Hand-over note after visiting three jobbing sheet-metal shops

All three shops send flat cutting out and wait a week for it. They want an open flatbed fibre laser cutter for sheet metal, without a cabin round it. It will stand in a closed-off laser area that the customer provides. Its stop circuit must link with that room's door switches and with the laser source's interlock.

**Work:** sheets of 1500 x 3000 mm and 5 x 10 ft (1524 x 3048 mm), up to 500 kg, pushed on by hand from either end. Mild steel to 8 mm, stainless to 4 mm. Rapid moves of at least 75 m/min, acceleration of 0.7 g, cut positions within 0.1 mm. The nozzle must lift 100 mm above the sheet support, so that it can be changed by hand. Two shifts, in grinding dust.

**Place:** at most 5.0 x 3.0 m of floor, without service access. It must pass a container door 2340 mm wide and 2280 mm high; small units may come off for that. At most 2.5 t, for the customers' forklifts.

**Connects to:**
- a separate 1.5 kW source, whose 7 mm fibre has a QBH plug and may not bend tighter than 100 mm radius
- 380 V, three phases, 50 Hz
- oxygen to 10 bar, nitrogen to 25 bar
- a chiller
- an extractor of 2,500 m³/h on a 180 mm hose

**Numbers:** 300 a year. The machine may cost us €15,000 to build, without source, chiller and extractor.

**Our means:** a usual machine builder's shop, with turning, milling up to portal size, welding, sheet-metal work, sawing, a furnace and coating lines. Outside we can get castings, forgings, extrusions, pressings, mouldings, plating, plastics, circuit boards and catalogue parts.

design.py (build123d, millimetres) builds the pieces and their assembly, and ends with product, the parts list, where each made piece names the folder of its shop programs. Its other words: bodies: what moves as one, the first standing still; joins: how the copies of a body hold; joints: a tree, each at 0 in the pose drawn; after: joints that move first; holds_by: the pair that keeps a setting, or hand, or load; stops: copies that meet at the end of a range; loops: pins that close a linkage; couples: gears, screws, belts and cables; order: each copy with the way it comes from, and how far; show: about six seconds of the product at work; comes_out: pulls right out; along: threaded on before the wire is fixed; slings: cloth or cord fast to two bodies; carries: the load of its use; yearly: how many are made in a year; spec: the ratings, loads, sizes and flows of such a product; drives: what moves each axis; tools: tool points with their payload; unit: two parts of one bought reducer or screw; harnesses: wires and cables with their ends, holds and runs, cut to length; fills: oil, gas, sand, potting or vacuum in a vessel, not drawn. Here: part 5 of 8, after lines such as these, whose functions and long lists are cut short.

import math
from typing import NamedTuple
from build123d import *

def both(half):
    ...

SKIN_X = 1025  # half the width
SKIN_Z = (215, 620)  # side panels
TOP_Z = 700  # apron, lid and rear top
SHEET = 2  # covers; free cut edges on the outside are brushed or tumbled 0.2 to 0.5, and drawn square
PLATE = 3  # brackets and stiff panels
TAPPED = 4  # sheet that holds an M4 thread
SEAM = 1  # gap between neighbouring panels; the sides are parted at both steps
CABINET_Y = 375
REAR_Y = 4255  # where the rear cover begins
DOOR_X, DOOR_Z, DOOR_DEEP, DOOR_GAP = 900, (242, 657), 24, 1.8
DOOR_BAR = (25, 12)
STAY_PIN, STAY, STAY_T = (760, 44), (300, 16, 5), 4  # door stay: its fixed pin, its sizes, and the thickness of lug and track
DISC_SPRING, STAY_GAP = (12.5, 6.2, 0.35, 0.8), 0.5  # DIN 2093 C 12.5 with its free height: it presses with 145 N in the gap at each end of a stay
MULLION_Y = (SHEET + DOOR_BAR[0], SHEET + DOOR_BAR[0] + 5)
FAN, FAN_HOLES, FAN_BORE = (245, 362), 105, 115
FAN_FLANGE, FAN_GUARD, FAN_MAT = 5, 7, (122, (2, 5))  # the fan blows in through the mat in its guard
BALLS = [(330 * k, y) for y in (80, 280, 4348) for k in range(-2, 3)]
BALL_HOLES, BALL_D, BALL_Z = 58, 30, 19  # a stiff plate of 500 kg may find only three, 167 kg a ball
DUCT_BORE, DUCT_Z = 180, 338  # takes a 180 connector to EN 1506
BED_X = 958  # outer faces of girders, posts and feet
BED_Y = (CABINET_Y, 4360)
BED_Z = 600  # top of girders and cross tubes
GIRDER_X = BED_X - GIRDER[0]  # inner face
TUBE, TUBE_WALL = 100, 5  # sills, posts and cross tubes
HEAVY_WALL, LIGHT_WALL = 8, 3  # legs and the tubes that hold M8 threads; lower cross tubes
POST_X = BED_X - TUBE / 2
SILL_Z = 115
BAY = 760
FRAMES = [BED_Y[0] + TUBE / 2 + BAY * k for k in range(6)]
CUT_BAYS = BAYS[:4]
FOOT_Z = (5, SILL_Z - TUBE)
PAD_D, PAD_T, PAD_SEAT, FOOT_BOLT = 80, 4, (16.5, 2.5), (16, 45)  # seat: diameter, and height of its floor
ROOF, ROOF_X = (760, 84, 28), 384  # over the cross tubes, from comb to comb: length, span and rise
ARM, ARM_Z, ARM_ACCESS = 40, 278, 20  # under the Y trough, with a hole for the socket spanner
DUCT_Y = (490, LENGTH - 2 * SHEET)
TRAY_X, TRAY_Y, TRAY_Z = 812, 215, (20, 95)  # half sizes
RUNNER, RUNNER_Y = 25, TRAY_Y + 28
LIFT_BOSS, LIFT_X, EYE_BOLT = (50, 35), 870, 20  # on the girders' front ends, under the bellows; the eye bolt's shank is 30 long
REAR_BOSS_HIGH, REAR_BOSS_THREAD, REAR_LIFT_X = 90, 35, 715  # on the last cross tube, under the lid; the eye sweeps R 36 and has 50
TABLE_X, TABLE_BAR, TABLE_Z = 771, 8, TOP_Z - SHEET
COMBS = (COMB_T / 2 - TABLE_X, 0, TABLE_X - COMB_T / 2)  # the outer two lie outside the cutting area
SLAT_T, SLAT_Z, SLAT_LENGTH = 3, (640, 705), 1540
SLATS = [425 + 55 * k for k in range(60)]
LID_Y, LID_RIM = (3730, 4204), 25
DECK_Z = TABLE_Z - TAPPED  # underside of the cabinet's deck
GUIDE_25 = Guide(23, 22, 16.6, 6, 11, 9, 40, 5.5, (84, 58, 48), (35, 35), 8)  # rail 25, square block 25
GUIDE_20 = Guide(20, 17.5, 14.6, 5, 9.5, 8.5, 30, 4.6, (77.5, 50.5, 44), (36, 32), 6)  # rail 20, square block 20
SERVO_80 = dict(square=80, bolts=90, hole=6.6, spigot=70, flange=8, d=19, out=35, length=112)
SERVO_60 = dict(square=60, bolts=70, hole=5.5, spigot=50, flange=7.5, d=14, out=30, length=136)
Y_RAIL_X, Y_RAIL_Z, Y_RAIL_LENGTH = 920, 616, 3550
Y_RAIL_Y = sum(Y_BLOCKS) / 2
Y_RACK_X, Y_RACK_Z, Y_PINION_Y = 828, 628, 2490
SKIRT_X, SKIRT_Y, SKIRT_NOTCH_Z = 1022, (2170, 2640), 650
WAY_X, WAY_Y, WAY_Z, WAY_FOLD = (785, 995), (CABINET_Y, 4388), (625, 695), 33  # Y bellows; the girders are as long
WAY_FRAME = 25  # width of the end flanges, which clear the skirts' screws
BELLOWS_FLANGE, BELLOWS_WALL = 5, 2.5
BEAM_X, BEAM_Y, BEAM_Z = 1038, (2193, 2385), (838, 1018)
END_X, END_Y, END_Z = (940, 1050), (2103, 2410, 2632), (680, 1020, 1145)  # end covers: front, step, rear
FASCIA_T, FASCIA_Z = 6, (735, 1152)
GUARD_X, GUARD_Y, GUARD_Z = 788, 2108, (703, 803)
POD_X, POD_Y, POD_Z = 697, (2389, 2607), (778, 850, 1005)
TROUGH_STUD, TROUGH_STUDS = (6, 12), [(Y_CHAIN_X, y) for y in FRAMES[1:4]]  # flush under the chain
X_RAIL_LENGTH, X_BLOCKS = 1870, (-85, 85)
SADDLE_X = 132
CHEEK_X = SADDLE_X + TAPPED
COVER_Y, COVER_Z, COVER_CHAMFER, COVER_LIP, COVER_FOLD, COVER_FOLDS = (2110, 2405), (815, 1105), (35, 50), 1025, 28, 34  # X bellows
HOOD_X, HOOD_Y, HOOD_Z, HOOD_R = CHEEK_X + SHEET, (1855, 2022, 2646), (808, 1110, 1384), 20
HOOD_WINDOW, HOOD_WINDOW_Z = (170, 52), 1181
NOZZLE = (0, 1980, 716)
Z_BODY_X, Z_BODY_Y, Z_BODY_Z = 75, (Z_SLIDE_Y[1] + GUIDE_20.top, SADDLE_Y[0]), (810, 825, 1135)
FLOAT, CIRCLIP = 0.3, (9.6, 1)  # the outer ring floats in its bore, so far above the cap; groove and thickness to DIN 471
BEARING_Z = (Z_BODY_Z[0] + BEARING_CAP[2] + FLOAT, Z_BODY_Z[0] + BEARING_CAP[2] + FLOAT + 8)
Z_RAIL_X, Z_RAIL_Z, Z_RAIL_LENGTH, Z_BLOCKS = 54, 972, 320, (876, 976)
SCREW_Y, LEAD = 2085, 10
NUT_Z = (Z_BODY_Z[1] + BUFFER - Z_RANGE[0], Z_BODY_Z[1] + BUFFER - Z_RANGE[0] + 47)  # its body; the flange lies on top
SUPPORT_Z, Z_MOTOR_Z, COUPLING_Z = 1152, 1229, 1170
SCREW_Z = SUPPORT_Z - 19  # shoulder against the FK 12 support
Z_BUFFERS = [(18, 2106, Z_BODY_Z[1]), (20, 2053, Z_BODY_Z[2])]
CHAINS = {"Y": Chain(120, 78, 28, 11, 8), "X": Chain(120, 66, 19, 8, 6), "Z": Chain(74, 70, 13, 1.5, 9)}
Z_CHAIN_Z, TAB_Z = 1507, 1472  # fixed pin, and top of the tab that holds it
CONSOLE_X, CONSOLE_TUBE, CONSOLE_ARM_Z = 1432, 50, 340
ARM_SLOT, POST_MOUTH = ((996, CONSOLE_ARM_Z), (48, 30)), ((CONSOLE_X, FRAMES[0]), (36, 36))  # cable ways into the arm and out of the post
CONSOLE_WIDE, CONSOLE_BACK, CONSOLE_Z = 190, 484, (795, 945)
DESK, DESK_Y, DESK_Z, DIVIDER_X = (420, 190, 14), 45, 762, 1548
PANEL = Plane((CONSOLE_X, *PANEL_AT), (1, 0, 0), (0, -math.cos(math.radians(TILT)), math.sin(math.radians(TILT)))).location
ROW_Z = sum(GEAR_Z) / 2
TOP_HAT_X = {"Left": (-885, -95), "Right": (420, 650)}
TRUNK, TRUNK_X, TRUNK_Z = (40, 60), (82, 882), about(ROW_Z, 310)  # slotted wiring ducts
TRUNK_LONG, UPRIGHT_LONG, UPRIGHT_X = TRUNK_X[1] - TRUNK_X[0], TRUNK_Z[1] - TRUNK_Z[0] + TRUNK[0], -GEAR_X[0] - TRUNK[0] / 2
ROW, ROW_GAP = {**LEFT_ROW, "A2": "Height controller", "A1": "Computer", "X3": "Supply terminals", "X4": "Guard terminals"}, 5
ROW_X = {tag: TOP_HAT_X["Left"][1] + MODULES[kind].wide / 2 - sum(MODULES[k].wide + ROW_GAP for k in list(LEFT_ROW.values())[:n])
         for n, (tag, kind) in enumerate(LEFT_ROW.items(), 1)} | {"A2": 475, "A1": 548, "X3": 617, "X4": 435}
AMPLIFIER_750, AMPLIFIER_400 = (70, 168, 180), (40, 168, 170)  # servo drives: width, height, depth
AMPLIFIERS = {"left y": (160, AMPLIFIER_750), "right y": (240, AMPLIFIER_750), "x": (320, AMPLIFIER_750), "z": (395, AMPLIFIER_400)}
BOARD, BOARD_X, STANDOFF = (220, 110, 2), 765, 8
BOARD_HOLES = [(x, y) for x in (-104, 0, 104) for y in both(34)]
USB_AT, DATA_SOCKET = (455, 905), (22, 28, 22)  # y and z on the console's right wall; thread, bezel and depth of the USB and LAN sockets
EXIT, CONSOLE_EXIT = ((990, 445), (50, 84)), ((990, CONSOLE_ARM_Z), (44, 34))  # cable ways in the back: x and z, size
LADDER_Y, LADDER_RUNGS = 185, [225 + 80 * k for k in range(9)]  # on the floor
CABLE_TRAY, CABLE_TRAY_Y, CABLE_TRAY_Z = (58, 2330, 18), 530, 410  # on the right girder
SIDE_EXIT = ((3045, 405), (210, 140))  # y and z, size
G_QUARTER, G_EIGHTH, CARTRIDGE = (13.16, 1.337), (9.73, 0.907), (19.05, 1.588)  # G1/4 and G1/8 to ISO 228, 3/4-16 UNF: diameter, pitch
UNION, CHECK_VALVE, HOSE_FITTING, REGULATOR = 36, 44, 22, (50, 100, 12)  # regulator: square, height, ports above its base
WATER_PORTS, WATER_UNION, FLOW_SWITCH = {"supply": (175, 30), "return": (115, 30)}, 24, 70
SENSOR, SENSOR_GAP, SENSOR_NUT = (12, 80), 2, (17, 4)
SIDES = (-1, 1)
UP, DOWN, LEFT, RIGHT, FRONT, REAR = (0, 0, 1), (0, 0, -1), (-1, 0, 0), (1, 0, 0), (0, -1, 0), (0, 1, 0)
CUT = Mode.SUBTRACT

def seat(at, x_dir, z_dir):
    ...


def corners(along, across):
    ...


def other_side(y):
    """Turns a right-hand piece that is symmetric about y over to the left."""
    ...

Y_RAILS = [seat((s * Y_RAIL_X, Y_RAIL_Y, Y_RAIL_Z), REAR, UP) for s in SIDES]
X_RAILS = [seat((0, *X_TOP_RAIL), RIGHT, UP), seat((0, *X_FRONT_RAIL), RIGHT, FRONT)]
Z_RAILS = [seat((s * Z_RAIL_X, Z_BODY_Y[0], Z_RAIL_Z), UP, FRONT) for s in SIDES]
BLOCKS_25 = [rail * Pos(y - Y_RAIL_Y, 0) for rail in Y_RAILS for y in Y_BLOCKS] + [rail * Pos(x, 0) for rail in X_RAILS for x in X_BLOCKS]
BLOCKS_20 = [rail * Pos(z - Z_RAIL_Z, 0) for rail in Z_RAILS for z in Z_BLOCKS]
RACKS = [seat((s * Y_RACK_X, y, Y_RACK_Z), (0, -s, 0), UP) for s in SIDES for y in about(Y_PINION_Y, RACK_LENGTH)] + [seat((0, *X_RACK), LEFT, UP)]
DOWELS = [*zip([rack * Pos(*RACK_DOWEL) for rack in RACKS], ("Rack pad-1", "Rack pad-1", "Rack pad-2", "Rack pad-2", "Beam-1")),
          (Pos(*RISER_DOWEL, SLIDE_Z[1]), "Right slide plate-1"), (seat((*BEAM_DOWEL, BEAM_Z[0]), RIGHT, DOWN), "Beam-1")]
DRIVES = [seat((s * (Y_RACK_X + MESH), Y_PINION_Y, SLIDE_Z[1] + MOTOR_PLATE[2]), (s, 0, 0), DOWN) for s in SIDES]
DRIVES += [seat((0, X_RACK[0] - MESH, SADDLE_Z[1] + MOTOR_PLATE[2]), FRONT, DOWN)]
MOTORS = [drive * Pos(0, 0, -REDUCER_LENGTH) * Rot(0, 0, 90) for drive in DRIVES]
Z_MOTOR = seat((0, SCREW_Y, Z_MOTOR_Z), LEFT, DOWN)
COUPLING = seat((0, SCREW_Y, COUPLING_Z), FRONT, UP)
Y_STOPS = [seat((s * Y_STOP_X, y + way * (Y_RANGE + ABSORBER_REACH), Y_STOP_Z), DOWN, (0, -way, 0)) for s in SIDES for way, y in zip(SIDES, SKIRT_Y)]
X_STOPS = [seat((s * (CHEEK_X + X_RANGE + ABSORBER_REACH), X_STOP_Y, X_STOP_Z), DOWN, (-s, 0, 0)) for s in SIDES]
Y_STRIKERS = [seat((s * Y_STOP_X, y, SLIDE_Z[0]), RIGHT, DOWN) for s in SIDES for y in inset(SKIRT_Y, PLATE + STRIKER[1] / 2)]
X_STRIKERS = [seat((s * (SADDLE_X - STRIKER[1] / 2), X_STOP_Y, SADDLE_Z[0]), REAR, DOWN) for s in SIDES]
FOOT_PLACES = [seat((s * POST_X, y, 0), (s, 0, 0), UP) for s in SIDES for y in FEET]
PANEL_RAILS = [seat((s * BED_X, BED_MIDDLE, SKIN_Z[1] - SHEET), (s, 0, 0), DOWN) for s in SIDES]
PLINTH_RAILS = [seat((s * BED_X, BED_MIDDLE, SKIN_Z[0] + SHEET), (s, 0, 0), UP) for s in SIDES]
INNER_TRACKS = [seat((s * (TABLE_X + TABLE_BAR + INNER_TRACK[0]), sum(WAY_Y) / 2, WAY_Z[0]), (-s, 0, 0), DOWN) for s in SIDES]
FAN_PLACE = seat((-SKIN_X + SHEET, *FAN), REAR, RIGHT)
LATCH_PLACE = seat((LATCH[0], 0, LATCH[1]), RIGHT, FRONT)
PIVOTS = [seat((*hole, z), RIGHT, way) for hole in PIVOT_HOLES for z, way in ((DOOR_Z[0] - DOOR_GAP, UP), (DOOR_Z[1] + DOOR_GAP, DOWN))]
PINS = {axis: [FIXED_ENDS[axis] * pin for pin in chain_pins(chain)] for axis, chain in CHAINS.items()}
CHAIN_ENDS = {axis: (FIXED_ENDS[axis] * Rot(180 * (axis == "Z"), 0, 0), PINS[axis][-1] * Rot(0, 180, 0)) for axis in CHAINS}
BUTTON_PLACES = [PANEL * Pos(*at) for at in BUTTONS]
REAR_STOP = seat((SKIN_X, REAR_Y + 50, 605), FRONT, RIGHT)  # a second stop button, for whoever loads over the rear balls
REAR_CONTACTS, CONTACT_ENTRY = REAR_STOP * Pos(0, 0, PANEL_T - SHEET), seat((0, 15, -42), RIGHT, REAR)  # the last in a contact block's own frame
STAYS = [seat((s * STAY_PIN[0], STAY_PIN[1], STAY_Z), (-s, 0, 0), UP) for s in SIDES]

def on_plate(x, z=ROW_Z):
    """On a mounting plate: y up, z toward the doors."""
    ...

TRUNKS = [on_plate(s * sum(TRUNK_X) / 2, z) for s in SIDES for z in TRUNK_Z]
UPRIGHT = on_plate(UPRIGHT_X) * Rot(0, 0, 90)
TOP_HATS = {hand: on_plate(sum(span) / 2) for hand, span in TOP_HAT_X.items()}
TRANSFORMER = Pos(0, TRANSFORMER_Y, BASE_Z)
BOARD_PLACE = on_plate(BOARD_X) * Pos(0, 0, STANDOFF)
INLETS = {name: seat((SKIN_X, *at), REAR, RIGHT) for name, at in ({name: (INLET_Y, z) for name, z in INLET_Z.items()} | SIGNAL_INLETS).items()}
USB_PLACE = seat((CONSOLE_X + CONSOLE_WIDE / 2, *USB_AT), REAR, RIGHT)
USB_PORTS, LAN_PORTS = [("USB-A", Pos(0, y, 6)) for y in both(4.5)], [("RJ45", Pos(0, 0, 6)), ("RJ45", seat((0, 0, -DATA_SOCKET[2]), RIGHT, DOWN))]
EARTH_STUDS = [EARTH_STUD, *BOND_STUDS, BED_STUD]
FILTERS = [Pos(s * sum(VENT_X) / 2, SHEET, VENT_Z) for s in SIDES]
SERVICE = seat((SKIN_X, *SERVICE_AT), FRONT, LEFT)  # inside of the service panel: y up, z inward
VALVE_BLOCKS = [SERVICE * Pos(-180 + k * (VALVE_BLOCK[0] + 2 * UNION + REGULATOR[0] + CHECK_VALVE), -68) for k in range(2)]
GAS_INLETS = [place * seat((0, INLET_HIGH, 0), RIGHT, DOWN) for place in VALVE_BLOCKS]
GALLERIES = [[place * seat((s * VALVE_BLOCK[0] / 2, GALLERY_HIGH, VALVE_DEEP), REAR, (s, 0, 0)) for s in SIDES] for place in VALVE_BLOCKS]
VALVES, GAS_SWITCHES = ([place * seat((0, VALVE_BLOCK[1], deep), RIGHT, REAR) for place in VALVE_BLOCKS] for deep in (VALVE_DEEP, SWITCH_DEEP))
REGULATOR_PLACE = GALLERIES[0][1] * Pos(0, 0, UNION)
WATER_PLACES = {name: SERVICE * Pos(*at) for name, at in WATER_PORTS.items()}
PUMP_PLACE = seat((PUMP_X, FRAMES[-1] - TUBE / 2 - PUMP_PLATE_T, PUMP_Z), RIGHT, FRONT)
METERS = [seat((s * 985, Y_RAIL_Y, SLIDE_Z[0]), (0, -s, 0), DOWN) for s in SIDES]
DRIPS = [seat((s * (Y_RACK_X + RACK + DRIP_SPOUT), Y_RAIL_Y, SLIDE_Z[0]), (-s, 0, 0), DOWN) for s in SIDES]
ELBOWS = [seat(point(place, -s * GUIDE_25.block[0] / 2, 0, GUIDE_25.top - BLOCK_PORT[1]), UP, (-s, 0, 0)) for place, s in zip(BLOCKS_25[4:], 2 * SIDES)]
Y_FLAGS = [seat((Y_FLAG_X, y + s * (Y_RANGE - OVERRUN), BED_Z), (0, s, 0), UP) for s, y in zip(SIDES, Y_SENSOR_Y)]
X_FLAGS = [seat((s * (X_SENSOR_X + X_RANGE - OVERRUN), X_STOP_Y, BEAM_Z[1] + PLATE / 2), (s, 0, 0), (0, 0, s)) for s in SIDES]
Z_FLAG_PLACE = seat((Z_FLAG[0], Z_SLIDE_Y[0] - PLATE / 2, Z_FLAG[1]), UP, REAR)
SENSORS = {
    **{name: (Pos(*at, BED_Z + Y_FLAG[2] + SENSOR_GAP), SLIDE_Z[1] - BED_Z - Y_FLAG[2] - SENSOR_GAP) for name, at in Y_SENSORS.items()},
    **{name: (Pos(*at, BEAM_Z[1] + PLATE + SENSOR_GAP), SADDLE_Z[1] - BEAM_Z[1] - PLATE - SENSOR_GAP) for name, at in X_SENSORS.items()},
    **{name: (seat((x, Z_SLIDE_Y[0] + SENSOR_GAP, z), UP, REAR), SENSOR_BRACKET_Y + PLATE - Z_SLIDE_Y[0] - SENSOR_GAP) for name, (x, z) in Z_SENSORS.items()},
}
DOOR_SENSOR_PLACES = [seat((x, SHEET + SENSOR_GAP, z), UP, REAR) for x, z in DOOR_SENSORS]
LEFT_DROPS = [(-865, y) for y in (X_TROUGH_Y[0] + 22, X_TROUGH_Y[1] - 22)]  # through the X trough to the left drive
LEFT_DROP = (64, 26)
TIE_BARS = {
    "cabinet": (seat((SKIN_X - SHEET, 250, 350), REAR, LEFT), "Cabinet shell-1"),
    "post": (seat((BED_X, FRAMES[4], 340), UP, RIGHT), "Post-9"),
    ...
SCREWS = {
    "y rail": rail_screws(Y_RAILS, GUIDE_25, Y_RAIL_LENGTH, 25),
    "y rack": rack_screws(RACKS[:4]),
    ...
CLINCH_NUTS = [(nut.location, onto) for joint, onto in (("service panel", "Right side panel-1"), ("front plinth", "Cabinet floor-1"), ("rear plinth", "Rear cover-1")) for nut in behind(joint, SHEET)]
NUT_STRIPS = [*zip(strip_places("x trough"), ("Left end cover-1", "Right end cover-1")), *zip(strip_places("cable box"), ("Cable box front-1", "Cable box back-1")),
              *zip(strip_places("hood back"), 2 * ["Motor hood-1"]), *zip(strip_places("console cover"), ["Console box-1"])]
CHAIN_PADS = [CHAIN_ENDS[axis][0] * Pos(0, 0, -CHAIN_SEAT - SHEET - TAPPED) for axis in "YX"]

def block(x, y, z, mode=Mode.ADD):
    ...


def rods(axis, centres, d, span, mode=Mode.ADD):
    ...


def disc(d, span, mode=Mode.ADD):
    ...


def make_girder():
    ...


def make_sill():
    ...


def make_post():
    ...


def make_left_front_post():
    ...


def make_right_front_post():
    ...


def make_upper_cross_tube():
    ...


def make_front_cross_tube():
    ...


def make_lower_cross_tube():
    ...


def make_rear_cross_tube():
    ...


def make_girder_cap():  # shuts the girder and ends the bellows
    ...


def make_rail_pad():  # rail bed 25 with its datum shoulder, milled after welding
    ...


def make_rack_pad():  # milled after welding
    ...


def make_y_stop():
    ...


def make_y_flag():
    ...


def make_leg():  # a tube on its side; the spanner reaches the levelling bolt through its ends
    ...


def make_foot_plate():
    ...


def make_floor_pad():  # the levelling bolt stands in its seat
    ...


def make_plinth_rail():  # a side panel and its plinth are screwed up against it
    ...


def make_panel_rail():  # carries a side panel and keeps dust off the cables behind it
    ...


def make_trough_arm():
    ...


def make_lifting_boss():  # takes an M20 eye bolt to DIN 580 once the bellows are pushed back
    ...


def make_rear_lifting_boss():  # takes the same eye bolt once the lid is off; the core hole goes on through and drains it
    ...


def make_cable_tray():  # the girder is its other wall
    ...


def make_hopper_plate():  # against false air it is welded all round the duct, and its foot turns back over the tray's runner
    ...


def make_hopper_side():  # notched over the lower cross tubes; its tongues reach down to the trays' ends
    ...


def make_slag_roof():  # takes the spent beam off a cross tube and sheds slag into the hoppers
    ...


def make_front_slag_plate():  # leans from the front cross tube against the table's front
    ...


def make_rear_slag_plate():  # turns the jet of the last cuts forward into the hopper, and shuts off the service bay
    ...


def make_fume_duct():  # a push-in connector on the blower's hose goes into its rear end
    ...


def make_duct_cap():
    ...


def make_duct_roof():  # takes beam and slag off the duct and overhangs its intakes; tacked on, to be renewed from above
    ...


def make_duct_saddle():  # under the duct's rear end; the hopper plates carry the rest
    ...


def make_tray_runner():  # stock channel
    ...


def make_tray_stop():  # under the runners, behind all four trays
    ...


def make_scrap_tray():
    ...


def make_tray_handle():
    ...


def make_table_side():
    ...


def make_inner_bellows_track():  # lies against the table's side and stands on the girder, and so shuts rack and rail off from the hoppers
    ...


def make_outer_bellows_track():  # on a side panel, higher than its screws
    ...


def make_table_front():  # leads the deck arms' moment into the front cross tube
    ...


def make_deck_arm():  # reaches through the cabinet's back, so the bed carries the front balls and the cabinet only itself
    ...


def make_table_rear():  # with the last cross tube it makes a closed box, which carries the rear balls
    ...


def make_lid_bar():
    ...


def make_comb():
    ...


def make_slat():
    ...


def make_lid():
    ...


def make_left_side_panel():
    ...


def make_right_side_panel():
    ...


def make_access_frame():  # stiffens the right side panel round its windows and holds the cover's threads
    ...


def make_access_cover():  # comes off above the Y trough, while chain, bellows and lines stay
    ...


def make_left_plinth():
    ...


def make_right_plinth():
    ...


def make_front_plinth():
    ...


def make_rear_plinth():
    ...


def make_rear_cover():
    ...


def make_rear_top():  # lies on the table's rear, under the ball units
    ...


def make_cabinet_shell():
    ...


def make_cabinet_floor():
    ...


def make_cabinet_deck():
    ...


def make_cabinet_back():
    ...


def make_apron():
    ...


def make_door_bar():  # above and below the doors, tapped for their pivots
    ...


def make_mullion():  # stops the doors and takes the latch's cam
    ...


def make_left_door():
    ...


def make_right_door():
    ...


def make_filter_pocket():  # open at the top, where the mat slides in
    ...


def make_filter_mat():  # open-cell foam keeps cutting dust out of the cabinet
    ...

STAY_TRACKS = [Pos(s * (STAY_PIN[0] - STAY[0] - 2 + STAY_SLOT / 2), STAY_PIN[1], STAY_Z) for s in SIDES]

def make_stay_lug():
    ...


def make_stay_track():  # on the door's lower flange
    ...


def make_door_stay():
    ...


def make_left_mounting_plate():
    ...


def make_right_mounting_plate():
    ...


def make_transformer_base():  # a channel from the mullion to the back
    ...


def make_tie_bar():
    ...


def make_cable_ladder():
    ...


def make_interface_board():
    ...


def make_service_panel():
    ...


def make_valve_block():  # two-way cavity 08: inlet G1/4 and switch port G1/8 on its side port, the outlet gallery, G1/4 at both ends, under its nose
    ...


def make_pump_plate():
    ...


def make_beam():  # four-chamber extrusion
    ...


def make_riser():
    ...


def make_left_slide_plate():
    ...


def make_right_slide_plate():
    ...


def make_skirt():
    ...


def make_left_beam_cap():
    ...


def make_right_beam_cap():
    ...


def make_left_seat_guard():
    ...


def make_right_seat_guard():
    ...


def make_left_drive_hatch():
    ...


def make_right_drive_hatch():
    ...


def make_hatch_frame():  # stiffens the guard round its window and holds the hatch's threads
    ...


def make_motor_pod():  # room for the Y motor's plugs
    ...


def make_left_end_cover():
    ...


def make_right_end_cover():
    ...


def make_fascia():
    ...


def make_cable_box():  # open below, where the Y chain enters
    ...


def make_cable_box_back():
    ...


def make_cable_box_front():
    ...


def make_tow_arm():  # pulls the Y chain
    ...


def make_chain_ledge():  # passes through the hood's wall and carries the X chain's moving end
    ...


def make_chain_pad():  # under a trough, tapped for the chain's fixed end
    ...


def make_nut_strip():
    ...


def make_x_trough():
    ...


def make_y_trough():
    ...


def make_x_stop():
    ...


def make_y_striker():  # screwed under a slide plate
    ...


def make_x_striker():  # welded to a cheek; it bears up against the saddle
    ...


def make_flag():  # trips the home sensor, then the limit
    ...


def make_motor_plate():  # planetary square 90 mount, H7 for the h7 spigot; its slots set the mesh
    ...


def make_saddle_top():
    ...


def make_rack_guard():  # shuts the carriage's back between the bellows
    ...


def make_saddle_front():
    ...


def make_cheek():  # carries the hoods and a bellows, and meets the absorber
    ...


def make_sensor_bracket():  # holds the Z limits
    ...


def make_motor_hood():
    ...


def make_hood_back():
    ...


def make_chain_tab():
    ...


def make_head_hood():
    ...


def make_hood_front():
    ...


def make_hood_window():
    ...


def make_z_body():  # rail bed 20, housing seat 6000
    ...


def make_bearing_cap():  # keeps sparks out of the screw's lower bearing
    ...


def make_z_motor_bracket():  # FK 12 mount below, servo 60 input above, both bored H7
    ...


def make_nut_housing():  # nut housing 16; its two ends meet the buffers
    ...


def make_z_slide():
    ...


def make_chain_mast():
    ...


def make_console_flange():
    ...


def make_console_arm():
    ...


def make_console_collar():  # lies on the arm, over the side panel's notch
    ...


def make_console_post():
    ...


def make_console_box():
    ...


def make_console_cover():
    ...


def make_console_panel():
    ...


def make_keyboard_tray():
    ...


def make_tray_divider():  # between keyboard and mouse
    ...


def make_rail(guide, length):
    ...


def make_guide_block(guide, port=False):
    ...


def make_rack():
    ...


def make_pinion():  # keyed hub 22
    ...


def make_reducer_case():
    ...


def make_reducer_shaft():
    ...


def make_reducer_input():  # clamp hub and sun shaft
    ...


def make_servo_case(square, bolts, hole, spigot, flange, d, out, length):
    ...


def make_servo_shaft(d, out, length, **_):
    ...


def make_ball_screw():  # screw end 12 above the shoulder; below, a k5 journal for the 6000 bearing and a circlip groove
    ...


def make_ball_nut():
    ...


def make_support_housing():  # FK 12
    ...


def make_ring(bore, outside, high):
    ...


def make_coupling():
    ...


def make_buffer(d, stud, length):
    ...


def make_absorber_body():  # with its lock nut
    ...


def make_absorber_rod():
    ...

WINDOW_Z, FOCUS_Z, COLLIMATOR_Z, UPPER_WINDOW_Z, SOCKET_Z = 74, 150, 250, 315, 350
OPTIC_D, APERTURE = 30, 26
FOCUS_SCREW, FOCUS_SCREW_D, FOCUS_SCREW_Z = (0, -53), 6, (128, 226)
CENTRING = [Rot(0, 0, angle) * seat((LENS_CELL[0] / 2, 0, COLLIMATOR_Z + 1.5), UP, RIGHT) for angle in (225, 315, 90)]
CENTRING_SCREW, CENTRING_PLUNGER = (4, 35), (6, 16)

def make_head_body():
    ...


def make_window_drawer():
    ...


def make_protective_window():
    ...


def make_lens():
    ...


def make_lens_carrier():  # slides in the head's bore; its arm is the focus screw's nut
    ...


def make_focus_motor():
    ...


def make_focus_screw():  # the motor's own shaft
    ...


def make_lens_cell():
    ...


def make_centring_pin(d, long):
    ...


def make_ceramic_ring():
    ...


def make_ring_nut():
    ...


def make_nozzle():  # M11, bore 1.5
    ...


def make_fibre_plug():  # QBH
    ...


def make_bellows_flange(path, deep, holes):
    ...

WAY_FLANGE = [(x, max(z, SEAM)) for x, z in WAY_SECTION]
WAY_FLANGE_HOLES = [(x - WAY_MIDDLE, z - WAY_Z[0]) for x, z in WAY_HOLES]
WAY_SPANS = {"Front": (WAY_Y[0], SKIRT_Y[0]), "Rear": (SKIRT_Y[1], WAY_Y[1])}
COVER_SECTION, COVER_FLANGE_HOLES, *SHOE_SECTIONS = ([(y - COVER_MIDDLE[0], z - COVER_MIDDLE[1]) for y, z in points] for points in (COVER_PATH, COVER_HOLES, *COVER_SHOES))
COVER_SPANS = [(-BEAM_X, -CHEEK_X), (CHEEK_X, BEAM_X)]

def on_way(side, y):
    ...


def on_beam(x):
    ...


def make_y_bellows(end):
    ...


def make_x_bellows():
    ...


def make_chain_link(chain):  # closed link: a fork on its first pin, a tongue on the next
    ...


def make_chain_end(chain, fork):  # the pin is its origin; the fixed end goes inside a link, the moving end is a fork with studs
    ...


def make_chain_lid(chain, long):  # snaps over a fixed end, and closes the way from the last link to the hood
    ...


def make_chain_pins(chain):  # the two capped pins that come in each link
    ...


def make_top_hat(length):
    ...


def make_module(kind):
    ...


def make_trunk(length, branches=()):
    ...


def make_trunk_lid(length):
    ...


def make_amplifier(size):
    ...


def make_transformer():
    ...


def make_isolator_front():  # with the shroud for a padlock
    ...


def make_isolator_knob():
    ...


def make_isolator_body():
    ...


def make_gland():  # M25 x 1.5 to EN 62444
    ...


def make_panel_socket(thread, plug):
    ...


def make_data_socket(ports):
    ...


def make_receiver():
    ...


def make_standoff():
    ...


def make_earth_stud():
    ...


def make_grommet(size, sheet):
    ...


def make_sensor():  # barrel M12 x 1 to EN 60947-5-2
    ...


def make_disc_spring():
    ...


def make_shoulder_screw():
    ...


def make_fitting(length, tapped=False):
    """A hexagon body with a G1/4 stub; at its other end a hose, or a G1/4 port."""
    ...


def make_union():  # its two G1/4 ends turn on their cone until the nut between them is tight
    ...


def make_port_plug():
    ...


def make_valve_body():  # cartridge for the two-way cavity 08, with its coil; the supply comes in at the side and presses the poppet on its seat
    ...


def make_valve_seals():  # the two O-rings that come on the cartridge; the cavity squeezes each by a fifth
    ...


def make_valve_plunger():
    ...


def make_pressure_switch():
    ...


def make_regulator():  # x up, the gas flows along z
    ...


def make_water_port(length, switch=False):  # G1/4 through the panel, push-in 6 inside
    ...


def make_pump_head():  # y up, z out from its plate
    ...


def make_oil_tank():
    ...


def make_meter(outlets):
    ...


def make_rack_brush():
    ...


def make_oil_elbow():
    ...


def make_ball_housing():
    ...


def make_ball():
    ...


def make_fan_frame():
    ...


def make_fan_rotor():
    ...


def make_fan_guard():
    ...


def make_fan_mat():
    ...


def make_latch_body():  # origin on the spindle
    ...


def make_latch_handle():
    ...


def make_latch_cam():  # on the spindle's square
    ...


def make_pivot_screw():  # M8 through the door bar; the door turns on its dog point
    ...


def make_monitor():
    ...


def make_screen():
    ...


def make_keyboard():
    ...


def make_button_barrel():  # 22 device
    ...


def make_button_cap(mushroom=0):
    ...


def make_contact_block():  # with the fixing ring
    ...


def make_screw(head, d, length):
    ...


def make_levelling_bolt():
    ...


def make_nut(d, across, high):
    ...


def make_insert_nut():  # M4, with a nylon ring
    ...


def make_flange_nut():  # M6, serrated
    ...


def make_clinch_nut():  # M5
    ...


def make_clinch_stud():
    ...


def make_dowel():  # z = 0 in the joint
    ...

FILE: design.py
def make_circlip():
    groove, thick = CIRCLIP
    with BuildPart() as clip:
        rods("Z", [(-0.4, 0)], 12.4, (0, thick))
        rods("Z", [(6.2, y) for y in both(2.2)], 3.4, (0, thick))
        rods("Z", [(6.2, y) for y in both(2.2)], 1.5, (0, thick), CUT)
        disc(groove, (0, thick), CUT)
        block((0, groove), both(0.7), (0, thick), CUT)
    return clip.part


def copies(piece, places):
    return [place * piece for place in places]


def pair(piece, y):
    """The left and the right copy of a piece that is symmetric about y."""
    return copies(piece, [other_side(y), Pos()])


def on_rail(kind):
    return copies(make_module(kind), [on_plate(ROW_X[tag]) for tag in ROW if ROW[tag] == kind])


def fitted(name):
    sets = [s for s in SCREWS.values() if s.name == name]
    return copies(make_screw(*sets[0][:3]), [Plane(p, z_dir=way).location for s in sets for p, way in s.seats])


if __name__ == "__main__":
    head = Pos(*NOZZLE)
    assembly = Compound(children=[
        *copies(make_sill(), [Pos(s * POST_X, BED_Y[0], SILL_Z) for s in SIDES]),  # Sill
        *copies(make_girder(), [Pos(s * (BED_X + GIRDER_X) / 2, BED_Y[0], BED_Z) for s in SIDES]),  # Girder
        *copies(make_post(), [Pos(s * POST_X, y, SILL_Z + TUBE) for s in SIDES for y in FRAMES[1:]]),  # Post
        make_left_front_post(),  # Left front post-1
        make_right_front_post(),  # Right front post-1
        make_front_cross_tube(),  # Front cross tube-1
        *copies(make_upper_cross_tube(), [Pos(0, y, BED_Z) for y in FRAMES[1:]]),  # Upper cross tube
        *copies(make_lower_cross_tube(), [Pos(0, y, SILL_Z) for y in FRAMES[:-1]]),  # Lower cross tube
        make_rear_cross_tube(),  # Rear cross tube-1
        *pair(make_girder_cap(), WAY_Y[1] + SCREWS["y bellows rear"].grip / 2),  # Girder cap
        *pair(make_rail_pad(), Y_RAIL_Y),  # Rail pad
        *pair(make_rack_pad(), Y_PINION_Y),  # Rack pad
        *copies(make_y_stop(), Y_STOPS),  # Y stop
        *copies(make_leg(), FOOT_PLACES),  # Leg
        *copies(make_foot_plate(), FOOT_PLACES),  # Foot plate
        *copies(make_floor_pad(), FOOT_PLACES),  # Floor pad
        *copies(make_levelling_bolt(), [foot * Pos(0, 0, PAD_SEAT[1] + FOOT_BOLT[1]) for foot in FOOT_PLACES]),  # Levelling bolt
        *copies(make_nut(FOOT_BOLT[0], 24, 8), [foot * Pos(0, 0, FOOT_Z[1] + HEAVY_WALL) for foot in FOOT_PLACES]),  # Lock nut
        *copies(make_plinth_rail(), PLINTH_RAILS),  # Plinth rail
        *copies(make_panel_rail(), PANEL_RAILS),  # Panel rail
        *copies(make_trough_arm(), [Pos(BED_X, y, ARM_Z) for y in FRAMES[1:4]]),  # Trough arm
        *copies(make_hopper_plate(), [Pos(0, y + s * BAY / 2, 0) * Rot(0, 0, 90 + 90 * s) for y in CUT_BAYS for s in SIDES]),  # Hopper plate
        *copies(make_hopper_side(), [Pos(s * (GIRDER_X - SHEET / 2), 0, 0) for s in SIDES]),  # Hopper side
        *copies(make_slag_roof(), [Pos(x, y, BED_Z) for y in FRAMES[1:4] for x in both(ROOF_X)]),  # Slag roof
        *copies(make_front_slag_plate(), [Pos(x, 0, 0) for x in both(ROOF_X)]),  # Front slag plate
        *copies(make_rear_slag_plate(), [Pos(x, 0, 0) for x in both(ROOF_X)]),  # Rear slag plate
        *copies(make_duct_roof(), [Pos(0, y, DUCT_Z) for y in CUT_BAYS]),  # Duct roof
        Pos(0, DUCT_Y[0], DUCT_Z) * make_duct_cap(),  # Duct cap-1
        Pos(0, DUCT_Y[0], DUCT_Z) * make_fume_duct(),  # Fume duct-1
        Pos(0, FRAMES[-1], DUCT_Z) * make_duct_saddle(),  # Duct saddle-1
        *copies(make_tray_runner(), [seat((0, y + s * RUNNER_Y, SILL_Z - RUNNER / 2), RIGHT, (0, -s, 0)) for y in CUT_BAYS for s in SIDES]),  # Tray runner
        make_tray_stop(),  # Tray stop-1
        *copies(make_scrap_tray(), [Pos(0, y, 0) for y in CUT_BAYS]),  # Scrap tray
        *copies(make_tray_handle(), [Pos(-TRAY_X, y, TRAY_Z[1] - 30) for y in CUT_BAYS]),  # Tray handle
        *copies(make_table_side(), [Pos(s * (TABLE_X + TABLE_BAR / 2), 0, BED_Z) for s in SIDES]),  # Table side
        Pos(0, BED_Y[0], BED_Z) * make_table_front(),  # Table front-1
        *copies(make_deck_arm(), [Pos(x, BED_Y[0], DECK_Z) for x, _ in BALLS[:5]]),  # Deck arm
        make_table_rear(),  # Table rear-1
        Pos(0, LID_Y[0] - SEAM, TOP_Z) * make_lid_bar(),  # Lid bar-1
        *copies(make_comb(), [Pos(x, 0, 0) for x in COMBS]),  # Comb
        *copies(make_slat(), [Pos(0, y, SLAT_Z[0]) for y in SLATS]),  # Slat
        make_lid(),  # Lid-1
        make_left_side_panel(),  # Left side panel-1
        make_right_side_panel(),  # Right side panel-1
        make_access_frame(),  # Access frame-1
        make_access_cover(),  # Access cover-1
        *copies(make_inner_bellows_track(), INNER_TRACKS),  # Inner bellows track
        *pair(make_outer_bellows_track(), (CABINET_Y + REAR_Y) / 2),  # Outer bellows track
        make_left_plinth(),  # Left plinth-1
        make_right_plinth(),  # Right plinth-1
        make_front_plinth(),  # Front plinth-1
        make_rear_plinth(),  # Rear plinth-1
        make_rear_cover(),  # Rear cover-1
        make_rear_top(),  # Rear top-1
        make_cabinet_shell(),  # Cabinet shell-1
        make_cabinet_floor(),  # Cabinet floor-1
        make_cabinet_deck(),  # Cabinet deck-1
        make_cabinet_back(),  # Cabinet back-1
        make_apron(),  # Apron-1
        *copies(make_door_bar(), [Pos(0, 0, z) for z in (DOOR_Z[0] - DOOR_GAP - DOOR_BAR[1], DOOR_Z[1] + DOOR_GAP)]),  # Door bar
        make_mullion(),  # Mullion-1
        make_left_door(),  # Left door-1
        make_right_door(),  # Right door-1
        *copies(make_pivot_screw(), PIVOTS),  # Door pivot
        *copies(make_ring(6.4, 12, 1.6), PIVOTS),  # Door washer
        LATCH_PLACE * make_latch_body(),  # Latch body-1
        LATCH_PLACE * make_latch_handle(),  # Latch handle-1
        LATCH_PLACE * make_latch_cam(),  # Latch cam-1
        FAN_PLACE * make_fan_frame(),  # Fan frame-1
        FAN_PLACE * make_fan_rotor(),  # Fan rotor-1
        FAN_PLACE * Pos(0, 0, -SHEET - FAN_GUARD) * make_fan_guard(),  # Fan guard-1
        FAN_PLACE * Pos(0, 0, -SHEET - FAN_GUARD) * make_fan_mat(),  # Fan mat-1
        *copies(make_insert_nut(), [FAN_PLACE * Pos(x, y, FAN_FLANGE) for x, y in corners(FAN_HOLES, FAN_HOLES)]),  # Nut M4
        *copies(make_ball_housing(), [Pos(x, y, TOP_Z) for x, y in BALLS]),  # Ball housing
        *copies(make_ball(), [Pos(x, y, TOP_Z + BALL_Z) for x, y in BALLS]),  # Transfer ball
        *copies(make_rail(GUIDE_25, Y_RAIL_LENGTH), Y_RAILS),  # Y rail
        *copies(make_rail(GUIDE_25, X_RAIL_LENGTH), X_RAILS),  # X rail
        *copies(make_rail(GUIDE_20, Z_RAIL_LENGTH), Z_RAILS),  # Z rail
        *copies(make_guide_block(GUIDE_25), BLOCKS_25[:4]),  # Y block
        *copies(make_guide_block(GUIDE_25, True), [place * Rot(0, 0, 90 + 90 * s) for place, s in zip(BLOCKS_25[4:], 2 * SIDES)]),  # X block
        *copies(make_guide_block(GUIDE_20), BLOCKS_20),  # Z block
        *copies(make_rack(), RACKS),  # Rack
        *copies(make_dowel(), [place for place, _ in DOWELS]),  # Dowel
        *copies(make_pinion(), DRIVES),  # Pinion
        *copies(make_motor_plate(), DRIVES),  # Motor plate
        *copies(make_reducer_case(), DRIVES),  # Reducer case
        *copies(make_reducer_shaft(), DRIVES),  # Reducer shaft
        *copies(make_reducer_input(), DRIVES),  # Reducer input
        *copies(make_servo_case(**SERVO_80), MOTORS),  # Servo case
        *copies(make_servo_shaft(**SERVO_80), MOTORS),  # Servo shaft
        *copies(make_absorber_body(), Y_STOPS + X_STOPS),  # Absorber body
        *copies(make_absorber_rod(), Y_STOPS + X_STOPS),  # Absorber rod
        *copies(make_y_striker(), Y_STRIKERS),  # Y striker
        *copies(make_x_striker(), X_STRIKERS),  # X striker
        make_left_slide_plate(),  # Left slide plate-1
        make_right_slide_plate(),  # Right slide plate-1
        *pair(make_skirt(), sum(SKIRT_Y) / 2),  # Skirt
        *pair(make_riser(), sum(BEAM_Y) / 2),  # Riser
        make_beam(),  # Beam-1
        make_left_beam_cap(),  # Left beam cap-1
        make_right_beam_cap(),  # Right beam cap-1
        *copies(make_x_stop(), X_STOPS),  # X stop
        make_left_seat_guard(),  # Left seat guard-1
        make_right_seat_guard(),  # Right seat guard-1
        make_left_drive_hatch(),  # Left drive hatch-1
        make_right_drive_hatch(),  # Right drive hatch-1
        *copies(make_hatch_frame(), [Pos(x, 0, 0) for x in both(GUARD_X + SHEET + TAPPED / 2)]),  # Hatch frame
        *pair(make_motor_pod(), sum(POD_Y) / 2),  # Motor pod
        make_left_end_cover(),  # Left end cover-1
        make_right_end_cover(),  # Right end cover-1
        *pair(make_fascia(), END_Y[0] - FASCIA_T / 2),  # Fascia
        make_cable_box(),  # Cable box-1
        make_cable_box_back(),  # Cable box back-1
        make_cable_box_front(),  # Cable box front-1
        make_tow_arm(),  # Tow arm-1
        make_chain_ledge(),  # Chain ledge-1
        make_x_trough(),  # X trough-1
        make_y_trough(),  # Y trough-1
        *copies(make_clinch_stud(), [seat((*at, ARM_Z + ARM + SHEET), RIGHT, DOWN) for at in TROUGH_STUDS]),  # Clinch stud
        *copies(make_chain_pad(), CHAIN_PADS),  # Chain pad
        *copies(make_nut_strip(), [place for place, _ in NUT_STRIPS]),  # Nut strip
        make_saddle_top(),  # Saddle top-1
        make_saddle_front(),  # Saddle front-1
        make_rack_guard(),  # Rack guard-1
        *copies(make_cheek(), [Pos(-SADDLE_X - CHEEK_X, 0, 0), Pos()]),  # Cheek
        make_motor_hood(),  # Motor hood-1
        make_hood_back(),  # Hood back-1
        make_chain_tab(),  # Chain tab-1
        make_head_hood(),  # Head hood-1
        make_hood_front(),  # Hood front-1
        Pos(0, HOOD_Y[0] + SHEET, HOOD_WINDOW_Z) * make_hood_window(),  # Hood window-1
        make_z_body(),  # Z body-1
        make_z_motor_bracket(),  # Z motor bracket-1
        make_nut_housing(),  # Nut housing-1
        make_z_slide(),  # Z slide-1
        make_chain_mast(),  # Chain mast-1
        Pos(0, SCREW_Y, SCREW_Z) * make_ball_screw(),  # Ball screw-1
        Pos(0, SCREW_Y, NUT_Z[1]) * make_ball_nut(),  # Ball nut-1
        Pos(0, SCREW_Y, SUPPORT_Z) * make_support_housing(),  # Support housing-1
        Pos(0, SCREW_Y, SCREW_Z) * make_ring(12, 19.8, 31),  # Support inner-1
        Pos(0, SCREW_Y, BEARING_Z[0]) * make_ring(15.2, 26, 8),  # Bearing outer ring-1
        Pos(0, SCREW_Y, BEARING_Z[0]) * make_ring(10, 15.1, 8),  # Bearing inner ring-1
        Pos(0, SCREW_Y, BEARING_Z[0] - CIRCLIP[1]) * make_circlip(),  # Circlip-1
        Pos(0, SCREW_Y, Z_BODY_Z[0]) * make_bearing_cap(),  # Bearing cap-1
        COUPLING * make_coupling(),  # Coupling-1
        Z_MOTOR * make_servo_case(**SERVO_60),  # Z servo case-1
        Z_MOTOR * make_servo_shaft(**SERVO_60),  # Z servo shaft-1
        *copies(make_buffer(12, 4, 10), [seat(at, RIGHT, way) for at, way in zip(Z_BUFFERS, (UP, DOWN))]),  # Z buffer
        head * make_head_body(),  # Head body-1
        head * Pos(0, 0, WINDOW_Z) * make_window_drawer(),  # Window drawer-1
        *copies(make_protective_window(), [head * Pos(0, 0, z) for z in (WINDOW_Z, UPPER_WINDOW_Z)]),  # Protective window
        *copies(make_lens(), [head * Pos(0, 0, z) for z in (FOCUS_Z, COLLIMATOR_Z)]),  # Lens
        head * Pos(0, 0, FOCUS_Z) * make_lens_carrier(),  # Lens carrier-1
        head * Pos(*FOCUS_SCREW) * make_focus_motor(),  # Focus motor-1
        head * Pos(*FOCUS_SCREW) * make_focus_screw(),  # Focus screw-1
        head * Pos(0, 0, COLLIMATOR_Z) * make_lens_cell(),  # Lens cell-1
        *copies(make_centring_pin(*CENTRING_SCREW), [head * place for place in CENTRING[:2]]),  # Centring screw
        head * CENTRING[2] * make_centring_pin(*CENTRING_PLUNGER),  # Centring plunger-1
        head * Pos(0, 0, WINDOW_Z + 4) * make_ring(APERTURE, OPTIC_D + 4, 4),  # Window ring-1
        head * Pos(0, 0, WINDOW_Z - 4) * make_ring(APERTURE, OPTIC_D, 4),  # Window seal-1
        head * make_ceramic_ring(),  # Ceramic ring-1
        head * make_ring_nut(),  # Ring nut-1
        head * make_nozzle(),  # Nozzle-1
        head * Pos(0, 0, SOCKET_Z) * make_fibre_plug(),  # Fibre plug-1
        *copies(make_y_bellows("Front"), [on_way(s, WAY_SPANS["Front"][0]) for s in SIDES]),  # Front bellows
        *copies(make_y_bellows("Rear"), [on_way(s, WAY_SPANS["Rear"][0]) for s in SIDES]),  # Rear bellows
        *copies(make_bellows_flange(WAY_FLANGE, WAY_FRAME, WAY_FLANGE_HOLES), [on_way(s, y) for a, b in WAY_SPANS.values() for y in (a, b - BELLOWS_FLANGE) for s in SIDES]),  # Y bellows flange
        *copies(make_x_bellows(), [on_beam(a) for a, _ in COVER_SPANS]),  # Beam bellows
        *copies(make_bellows_flange(COVER_SECTION, COVER_FOLD, COVER_FLANGE_HOLES), [on_beam(x) for a, b in COVER_SPANS for x in (a, b - BELLOWS_FLANGE)]),  # X bellows flange

        *copies(make_chain_link(CHAINS["Y"]), PINS["Y"][:-1]),  # Y chain link
        *copies(make_chain_pins(CHAINS["Y"]), PINS["Y"][:-1]),  # Y chain pin
        CHAIN_ENDS["Y"][0] * make_chain_end(CHAINS["Y"], False),  # Y chain fixed end-1
        CHAIN_ENDS["Y"][1] * make_chain_end(CHAINS["Y"], True),  # Y chain moving end-1
        *copies(make_chain_link(CHAINS["X"]), PINS["X"][:-1]),  # X chain link
        *copies(make_chain_pins(CHAINS["X"]), PINS["X"][:-1]),  # X chain pin
        CHAIN_ENDS["X"][0] * make_chain_end(CHAINS["X"], False),  # X chain fixed end-1
        CHAIN_ENDS["X"][1] * make_chain_end(CHAINS["X"], True),  # X chain moving end-1
        *copies(make_chain_link(CHAINS["Z"]), PINS["Z"][:-1]),  # Z chain link
        *copies(make_chain_pins(CHAINS["Z"]), PINS["Z"][:-1]),  # Z chain pin
        CHAIN_ENDS["Z"][0] * make_chain_end(CHAINS["Z"], False),  # Z chain fixed end-1
        CHAIN_ENDS["Z"][1] * make_chain_end(CHAINS["Z"], True),  # Z chain moving end-1
        CHAIN_ENDS["Z"][0] * make_chain_lid(CHAINS["Z"], Z_CHAIN_Z - HOOD_Z[2] - SEAM),  # Z chain lid-1
        make_console_flange(),  # Console flange-1
        make_console_arm(),  # Console arm-1
        make_console_collar(),  # Console collar-1
        make_console_post(),  # Console post-1
        make_console_box(),  # Console box-1
        make_console_cover(),  # Console cover-1
        make_console_panel(),  # Console panel-1
        make_keyboard_tray(),  # Keyboard tray-1
        Pos(DIVIDER_X, DESK_Y + DESK[1] / 2, DESK_Z + PLATE) * make_tray_divider(),  # Tray divider-1
        PANEL * make_monitor(),  # Monitor-1
        PANEL * make_screen(),  # Screen-1
        Pos(CONSOLE_X - 35, DESK_Y + DESK[1] / 2, DESK_Z + PLATE) * make_keyboard(),  # Keyboard-1
        *copies(make_button_barrel(), BUTTON_PLACES[:2]),  # Button barrel
        *copies(make_button_cap(), BUTTON_PLACES[:2]),  # Button cap
        *copies(make_contact_block(), BUTTON_PLACES[:2]),  # Button contacts
        *copies(make_button_barrel(), [BUTTON_PLACES[2], REAR_STOP]),  # Stop barrel
        *copies(make_button_cap(30), [BUTTON_PLACES[2], REAR_STOP]),  # Stop mushroom
        *copies(make_contact_block(), [BUTTON_PLACES[2], REAR_CONTACTS]),  # Stop contacts
        *copies(make_lifting_boss(), [Pos(x, FRAMES[0], BED_Z) for x in both(LIFT_X)]),  # Lifting boss
        *copies(make_rear_lifting_boss(), [Pos(x, FRAMES[-1] - (TUBE + LIFT_BOSS[0]) / 2, BED_Z) for x in both(REAR_LIFT_X)]),  # Rear lifting boss
        Pos(BED_X, CABLE_TRAY_Y, CABLE_TRAY_Z) * make_cable_tray(),  # Cable tray-1
        *copies(make_stay_lug(), [Pos(stay.position) for stay in STAYS]),  # Stay lug
        *copies(make_stay_track(), STAY_TRACKS),  # Stay track
        *copies(make_door_stay(), [stay * Pos(0, 0, STAY_T + STAY_GAP) for stay in STAYS]),  # Door stay
        *copies(make_shoulder_screw(), [stay * seat((x, 0, 0), RIGHT, DOWN) for stay in STAYS for x in (0, STAY[0])]),  # Stay screw
        *copies(make_disc_spring(), [stay * Pos(x, 0, STAY_T + STAY_GAP / 2) for stay in STAYS for x in (0, STAY[0])]),  # Stay spring washer
        make_left_mounting_plate(),  # Left mounting plate-1
        make_right_mounting_plate(),  # Right mounting plate-1
        TOP_HATS["Left"] * make_top_hat(TOP_HAT_X["Left"][1] - TOP_HAT_X["Left"][0]),  # Left DIN rail-1
        TOP_HATS["Right"] * make_top_hat(TOP_HAT_X["Right"][1] - TOP_HAT_X["Right"][0]),  # Right DIN rail-1
        *copies(make_trunk(TRUNK_LONG), TRUNKS),  # Wiring duct
        *copies(make_trunk_lid(TRUNK_LONG), TRUNKS),  # Wiring duct lid
        UPRIGHT * make_trunk(UPRIGHT_LONG, [z - ROW_Z for z in TRUNK_Z]),  # Upright duct-1
        UPRIGHT * make_trunk_lid(UPRIGHT_LONG),  # Upright duct lid-1
        *on_rail("Breaker"),  # Breaker
        *on_rail("Blower breaker"),  # Blower breaker
        *on_rail("Drive breaker"),  # Drive breaker
        *on_rail("Control breaker"),  # Control breaker
        *on_rail("Contactor"),  # Contactor
        *on_rail("Mains filter"),  # Mains filter
        *on_rail("Power terminals"),  # Power terminals
        *on_rail("Control supply"),  # Control supply
        *on_rail("Monitor supply"),  # Monitor supply
        *on_rail("Safety relay"),  # Safety relay
        *on_rail("Control terminals"),  # Control terminals
        *on_rail("Supply terminals"),  # Supply terminals
        *on_rail("Guard terminals"),  # Guard terminals
        *on_rail("Height controller"),  # Height controller
        *on_rail("Computer"),  # Computer
        *copies(make_amplifier(AMPLIFIER_750), [on_plate(x) for x, size in AMPLIFIERS.values() if size == AMPLIFIER_750]),  # Servo drive
        on_plate(AMPLIFIERS["z"][0]) * make_amplifier(AMPLIFIER_400),  # Z servo drive-1
        BOARD_PLACE * make_interface_board(),  # Interface board-1
        *copies(make_standoff(), [BOARD_PLACE * Pos(x, y, -STANDOFF) for x, y in BOARD_HOLES]),  # Standoff
        make_transformer_base(),  # Transformer base-1
        TRANSFORMER * make_transformer(),  # Transformer-1
        INLETS["switch"] * make_isolator_front(),  # Isolator front-1
        INLETS["switch"] * make_isolator_knob(),  # Isolator knob-1
        INLETS["switch"] * make_isolator_body(),  # Isolator body-1
        INLETS["mains"] * make_gland(),  # Mains gland-1
        INLETS["source"] * make_panel_socket(16, 12),  # Source socket-1
        INLETS["blower"] * make_panel_socket(25, 23),  # Blower socket-1
        *copies(make_nut(25, 30, 5), [INLETS[name] * Pos(0, 0, -SHEET - 5) for name in ("mains", "blower")]),  # Nut M25
        INLETS["interlock"] * make_panel_socket(16, 12),  # Interlock socket-1
        *copies(make_nut(16, 19, 4), [INLETS[name] * Pos(0, 0, -SHEET - 4) for name in ("source", "interlock")]),  # Nut M16
        INLETS["network"] * make_data_socket(LAN_PORTS),  # Network socket-1
        USB_PLACE * make_data_socket(USB_PORTS),  # USB socket-1
        USB_PLACE * USB_PORTS[1][1] * make_receiver(),  # Keyboard receiver-1
        *copies(make_nut(DATA_SOCKET[0], 27, 5), [place * Pos(0, 0, -SHEET - 5) for place in (INLETS["network"], USB_PLACE)]),  # Nut M22
        *copies(make_earth_stud(), EARTH_STUDS),  # Earth stud
        *copies(make_flange_nut(), [stud * Pos(0, 0, 5) for stud in EARTH_STUDS] + [seat((*at, ARM_Z + ARM - PLATE), RIGHT, DOWN) for at in TROUGH_STUDS]),  # Nut M6
        *copies(make_filter_pocket(), FILTERS),  # Filter pocket
        *copies(make_filter_mat(), FILTERS),  # Filter mat
        *copies(make_tie_bar(), [place for place, _ in TIE_BARS.values()]),  # Tie bar
        Pos(0, LADDER_Y, SKIN_Z[0] + SHEET) * make_cable_ladder(),  # Cable ladder-1
        seat((EXIT[0][0], CABINET_Y, EXIT[0][1]), RIGHT, FRONT) * make_grommet(EXIT[1], TAPPED),  # Cabinet grommet-1
        seat((CONSOLE_EXIT[0][0], CABINET_Y, CONSOLE_ARM_Z), RIGHT, FRONT) * make_grommet(CONSOLE_EXIT[1], TAPPED),  # Console grommet-1
        seat((ARM_SLOT[0][0], FRAMES[0] - CONSOLE_TUBE / 2, CONSOLE_ARM_Z), RIGHT, REAR) * make_grommet(ARM_SLOT[1], PLATE),  # Arm grommet-1
        Pos(*POST_MOUTH[0], CONSOLE_Z[0]) * make_grommet(POST_MOUTH[1], SHEET),  # Post grommet-1
        seat((SKIN_X, *SIDE_EXIT[0]), FRONT, LEFT) * make_grommet(SIDE_EXIT[1], SHEET),  # Side grommet-1
        *copies(make_grommet(LEFT_DROP, 2 * SHEET), [Pos(*at, END_Z[1] - SHEET) for at in LEFT_DROPS]),  # Trough grommet
        *copies(make_sensor(), DOOR_SENSOR_PLACES),  # Door sensor
        *copies(make_sensor(), [place for place, _ in SENSORS.values()]),  # Axis sensor
        *copies(make_nut(SENSOR[0], *SENSOR_NUT), [place * Pos(0, 0, z) for place, z in (*SENSORS.values(), *[(place, MULLION_Y[1] - SHEET - SENSOR_GAP) for place in DOOR_SENSOR_PLACES])]),  # Sensor nut
        *copies(make_y_flag(), Y_FLAGS),  # Y flag
        *copies(make_flag(), [*X_FLAGS, Z_FLAG_PLACE]),  # Flag
        make_sensor_bracket(),  # Sensor bracket-1
        SERVICE * make_service_panel(),  # Service panel-1
        *copies(make_clinch_nut(), [place for place, _ in CLINCH_NUTS]),  # Clinch nut
        *copies(make_valve_block(), VALVE_BLOCKS),  # Valve block
        *copies(make_valve_body(), VALVES),  # Gas valve
        *copies(make_valve_seals(), VALVES),  # Valve seals
        *copies(make_valve_plunger(), VALVES),  # Valve plunger
        *copies(make_pressure_switch(), GAS_SWITCHES),  # Pressure switch
        *copies(make_union(), [GALLERIES[0][1], REGULATOR_PLACE * Pos(0, 0, REGULATOR[0])]),  # Gas union
        GALLERIES[1][0] * make_fitting(CHECK_VALVE, True),  # Check valve-1
        GAS_INLETS[1] * make_fitting(CHECK_VALVE),  # Inlet check valve-1
        REGULATOR_PLACE * make_regulator(),  # Regulator-1
        GALLERIES[0][0] * make_port_plug(),  # Port plug-1
        *copies(make_fitting(HOSE_FITTING), [GALLERIES[1][1], GAS_INLETS[0]]),  # Hose fitting
        WATER_PLACES["supply"] * make_water_port(WATER_UNION),  # Water union-1
        WATER_PLACES["return"] * make_water_port(FLOW_SWITCH, True),  # Flow switch-1
        *copies(make_nut(G_QUARTER[0], 19, 5), [place * Pos(0, 0, -PLATE - 5) for place in WATER_PLACES.values()]),  # Bulkhead nut
        PUMP_PLACE * make_pump_plate(),  # Pump plate-1
        PUMP_PLACE * make_pump_head(),  # Oil pump-1
        PUMP_PLACE * make_oil_tank(),  # Oil tank-1
        *copies(make_meter(3), METERS),  # Y oil meter
        *copies(make_rack_brush(), DRIPS),  # Rack brush
        *copies(make_oil_elbow(), ELBOWS),  # Oil elbow
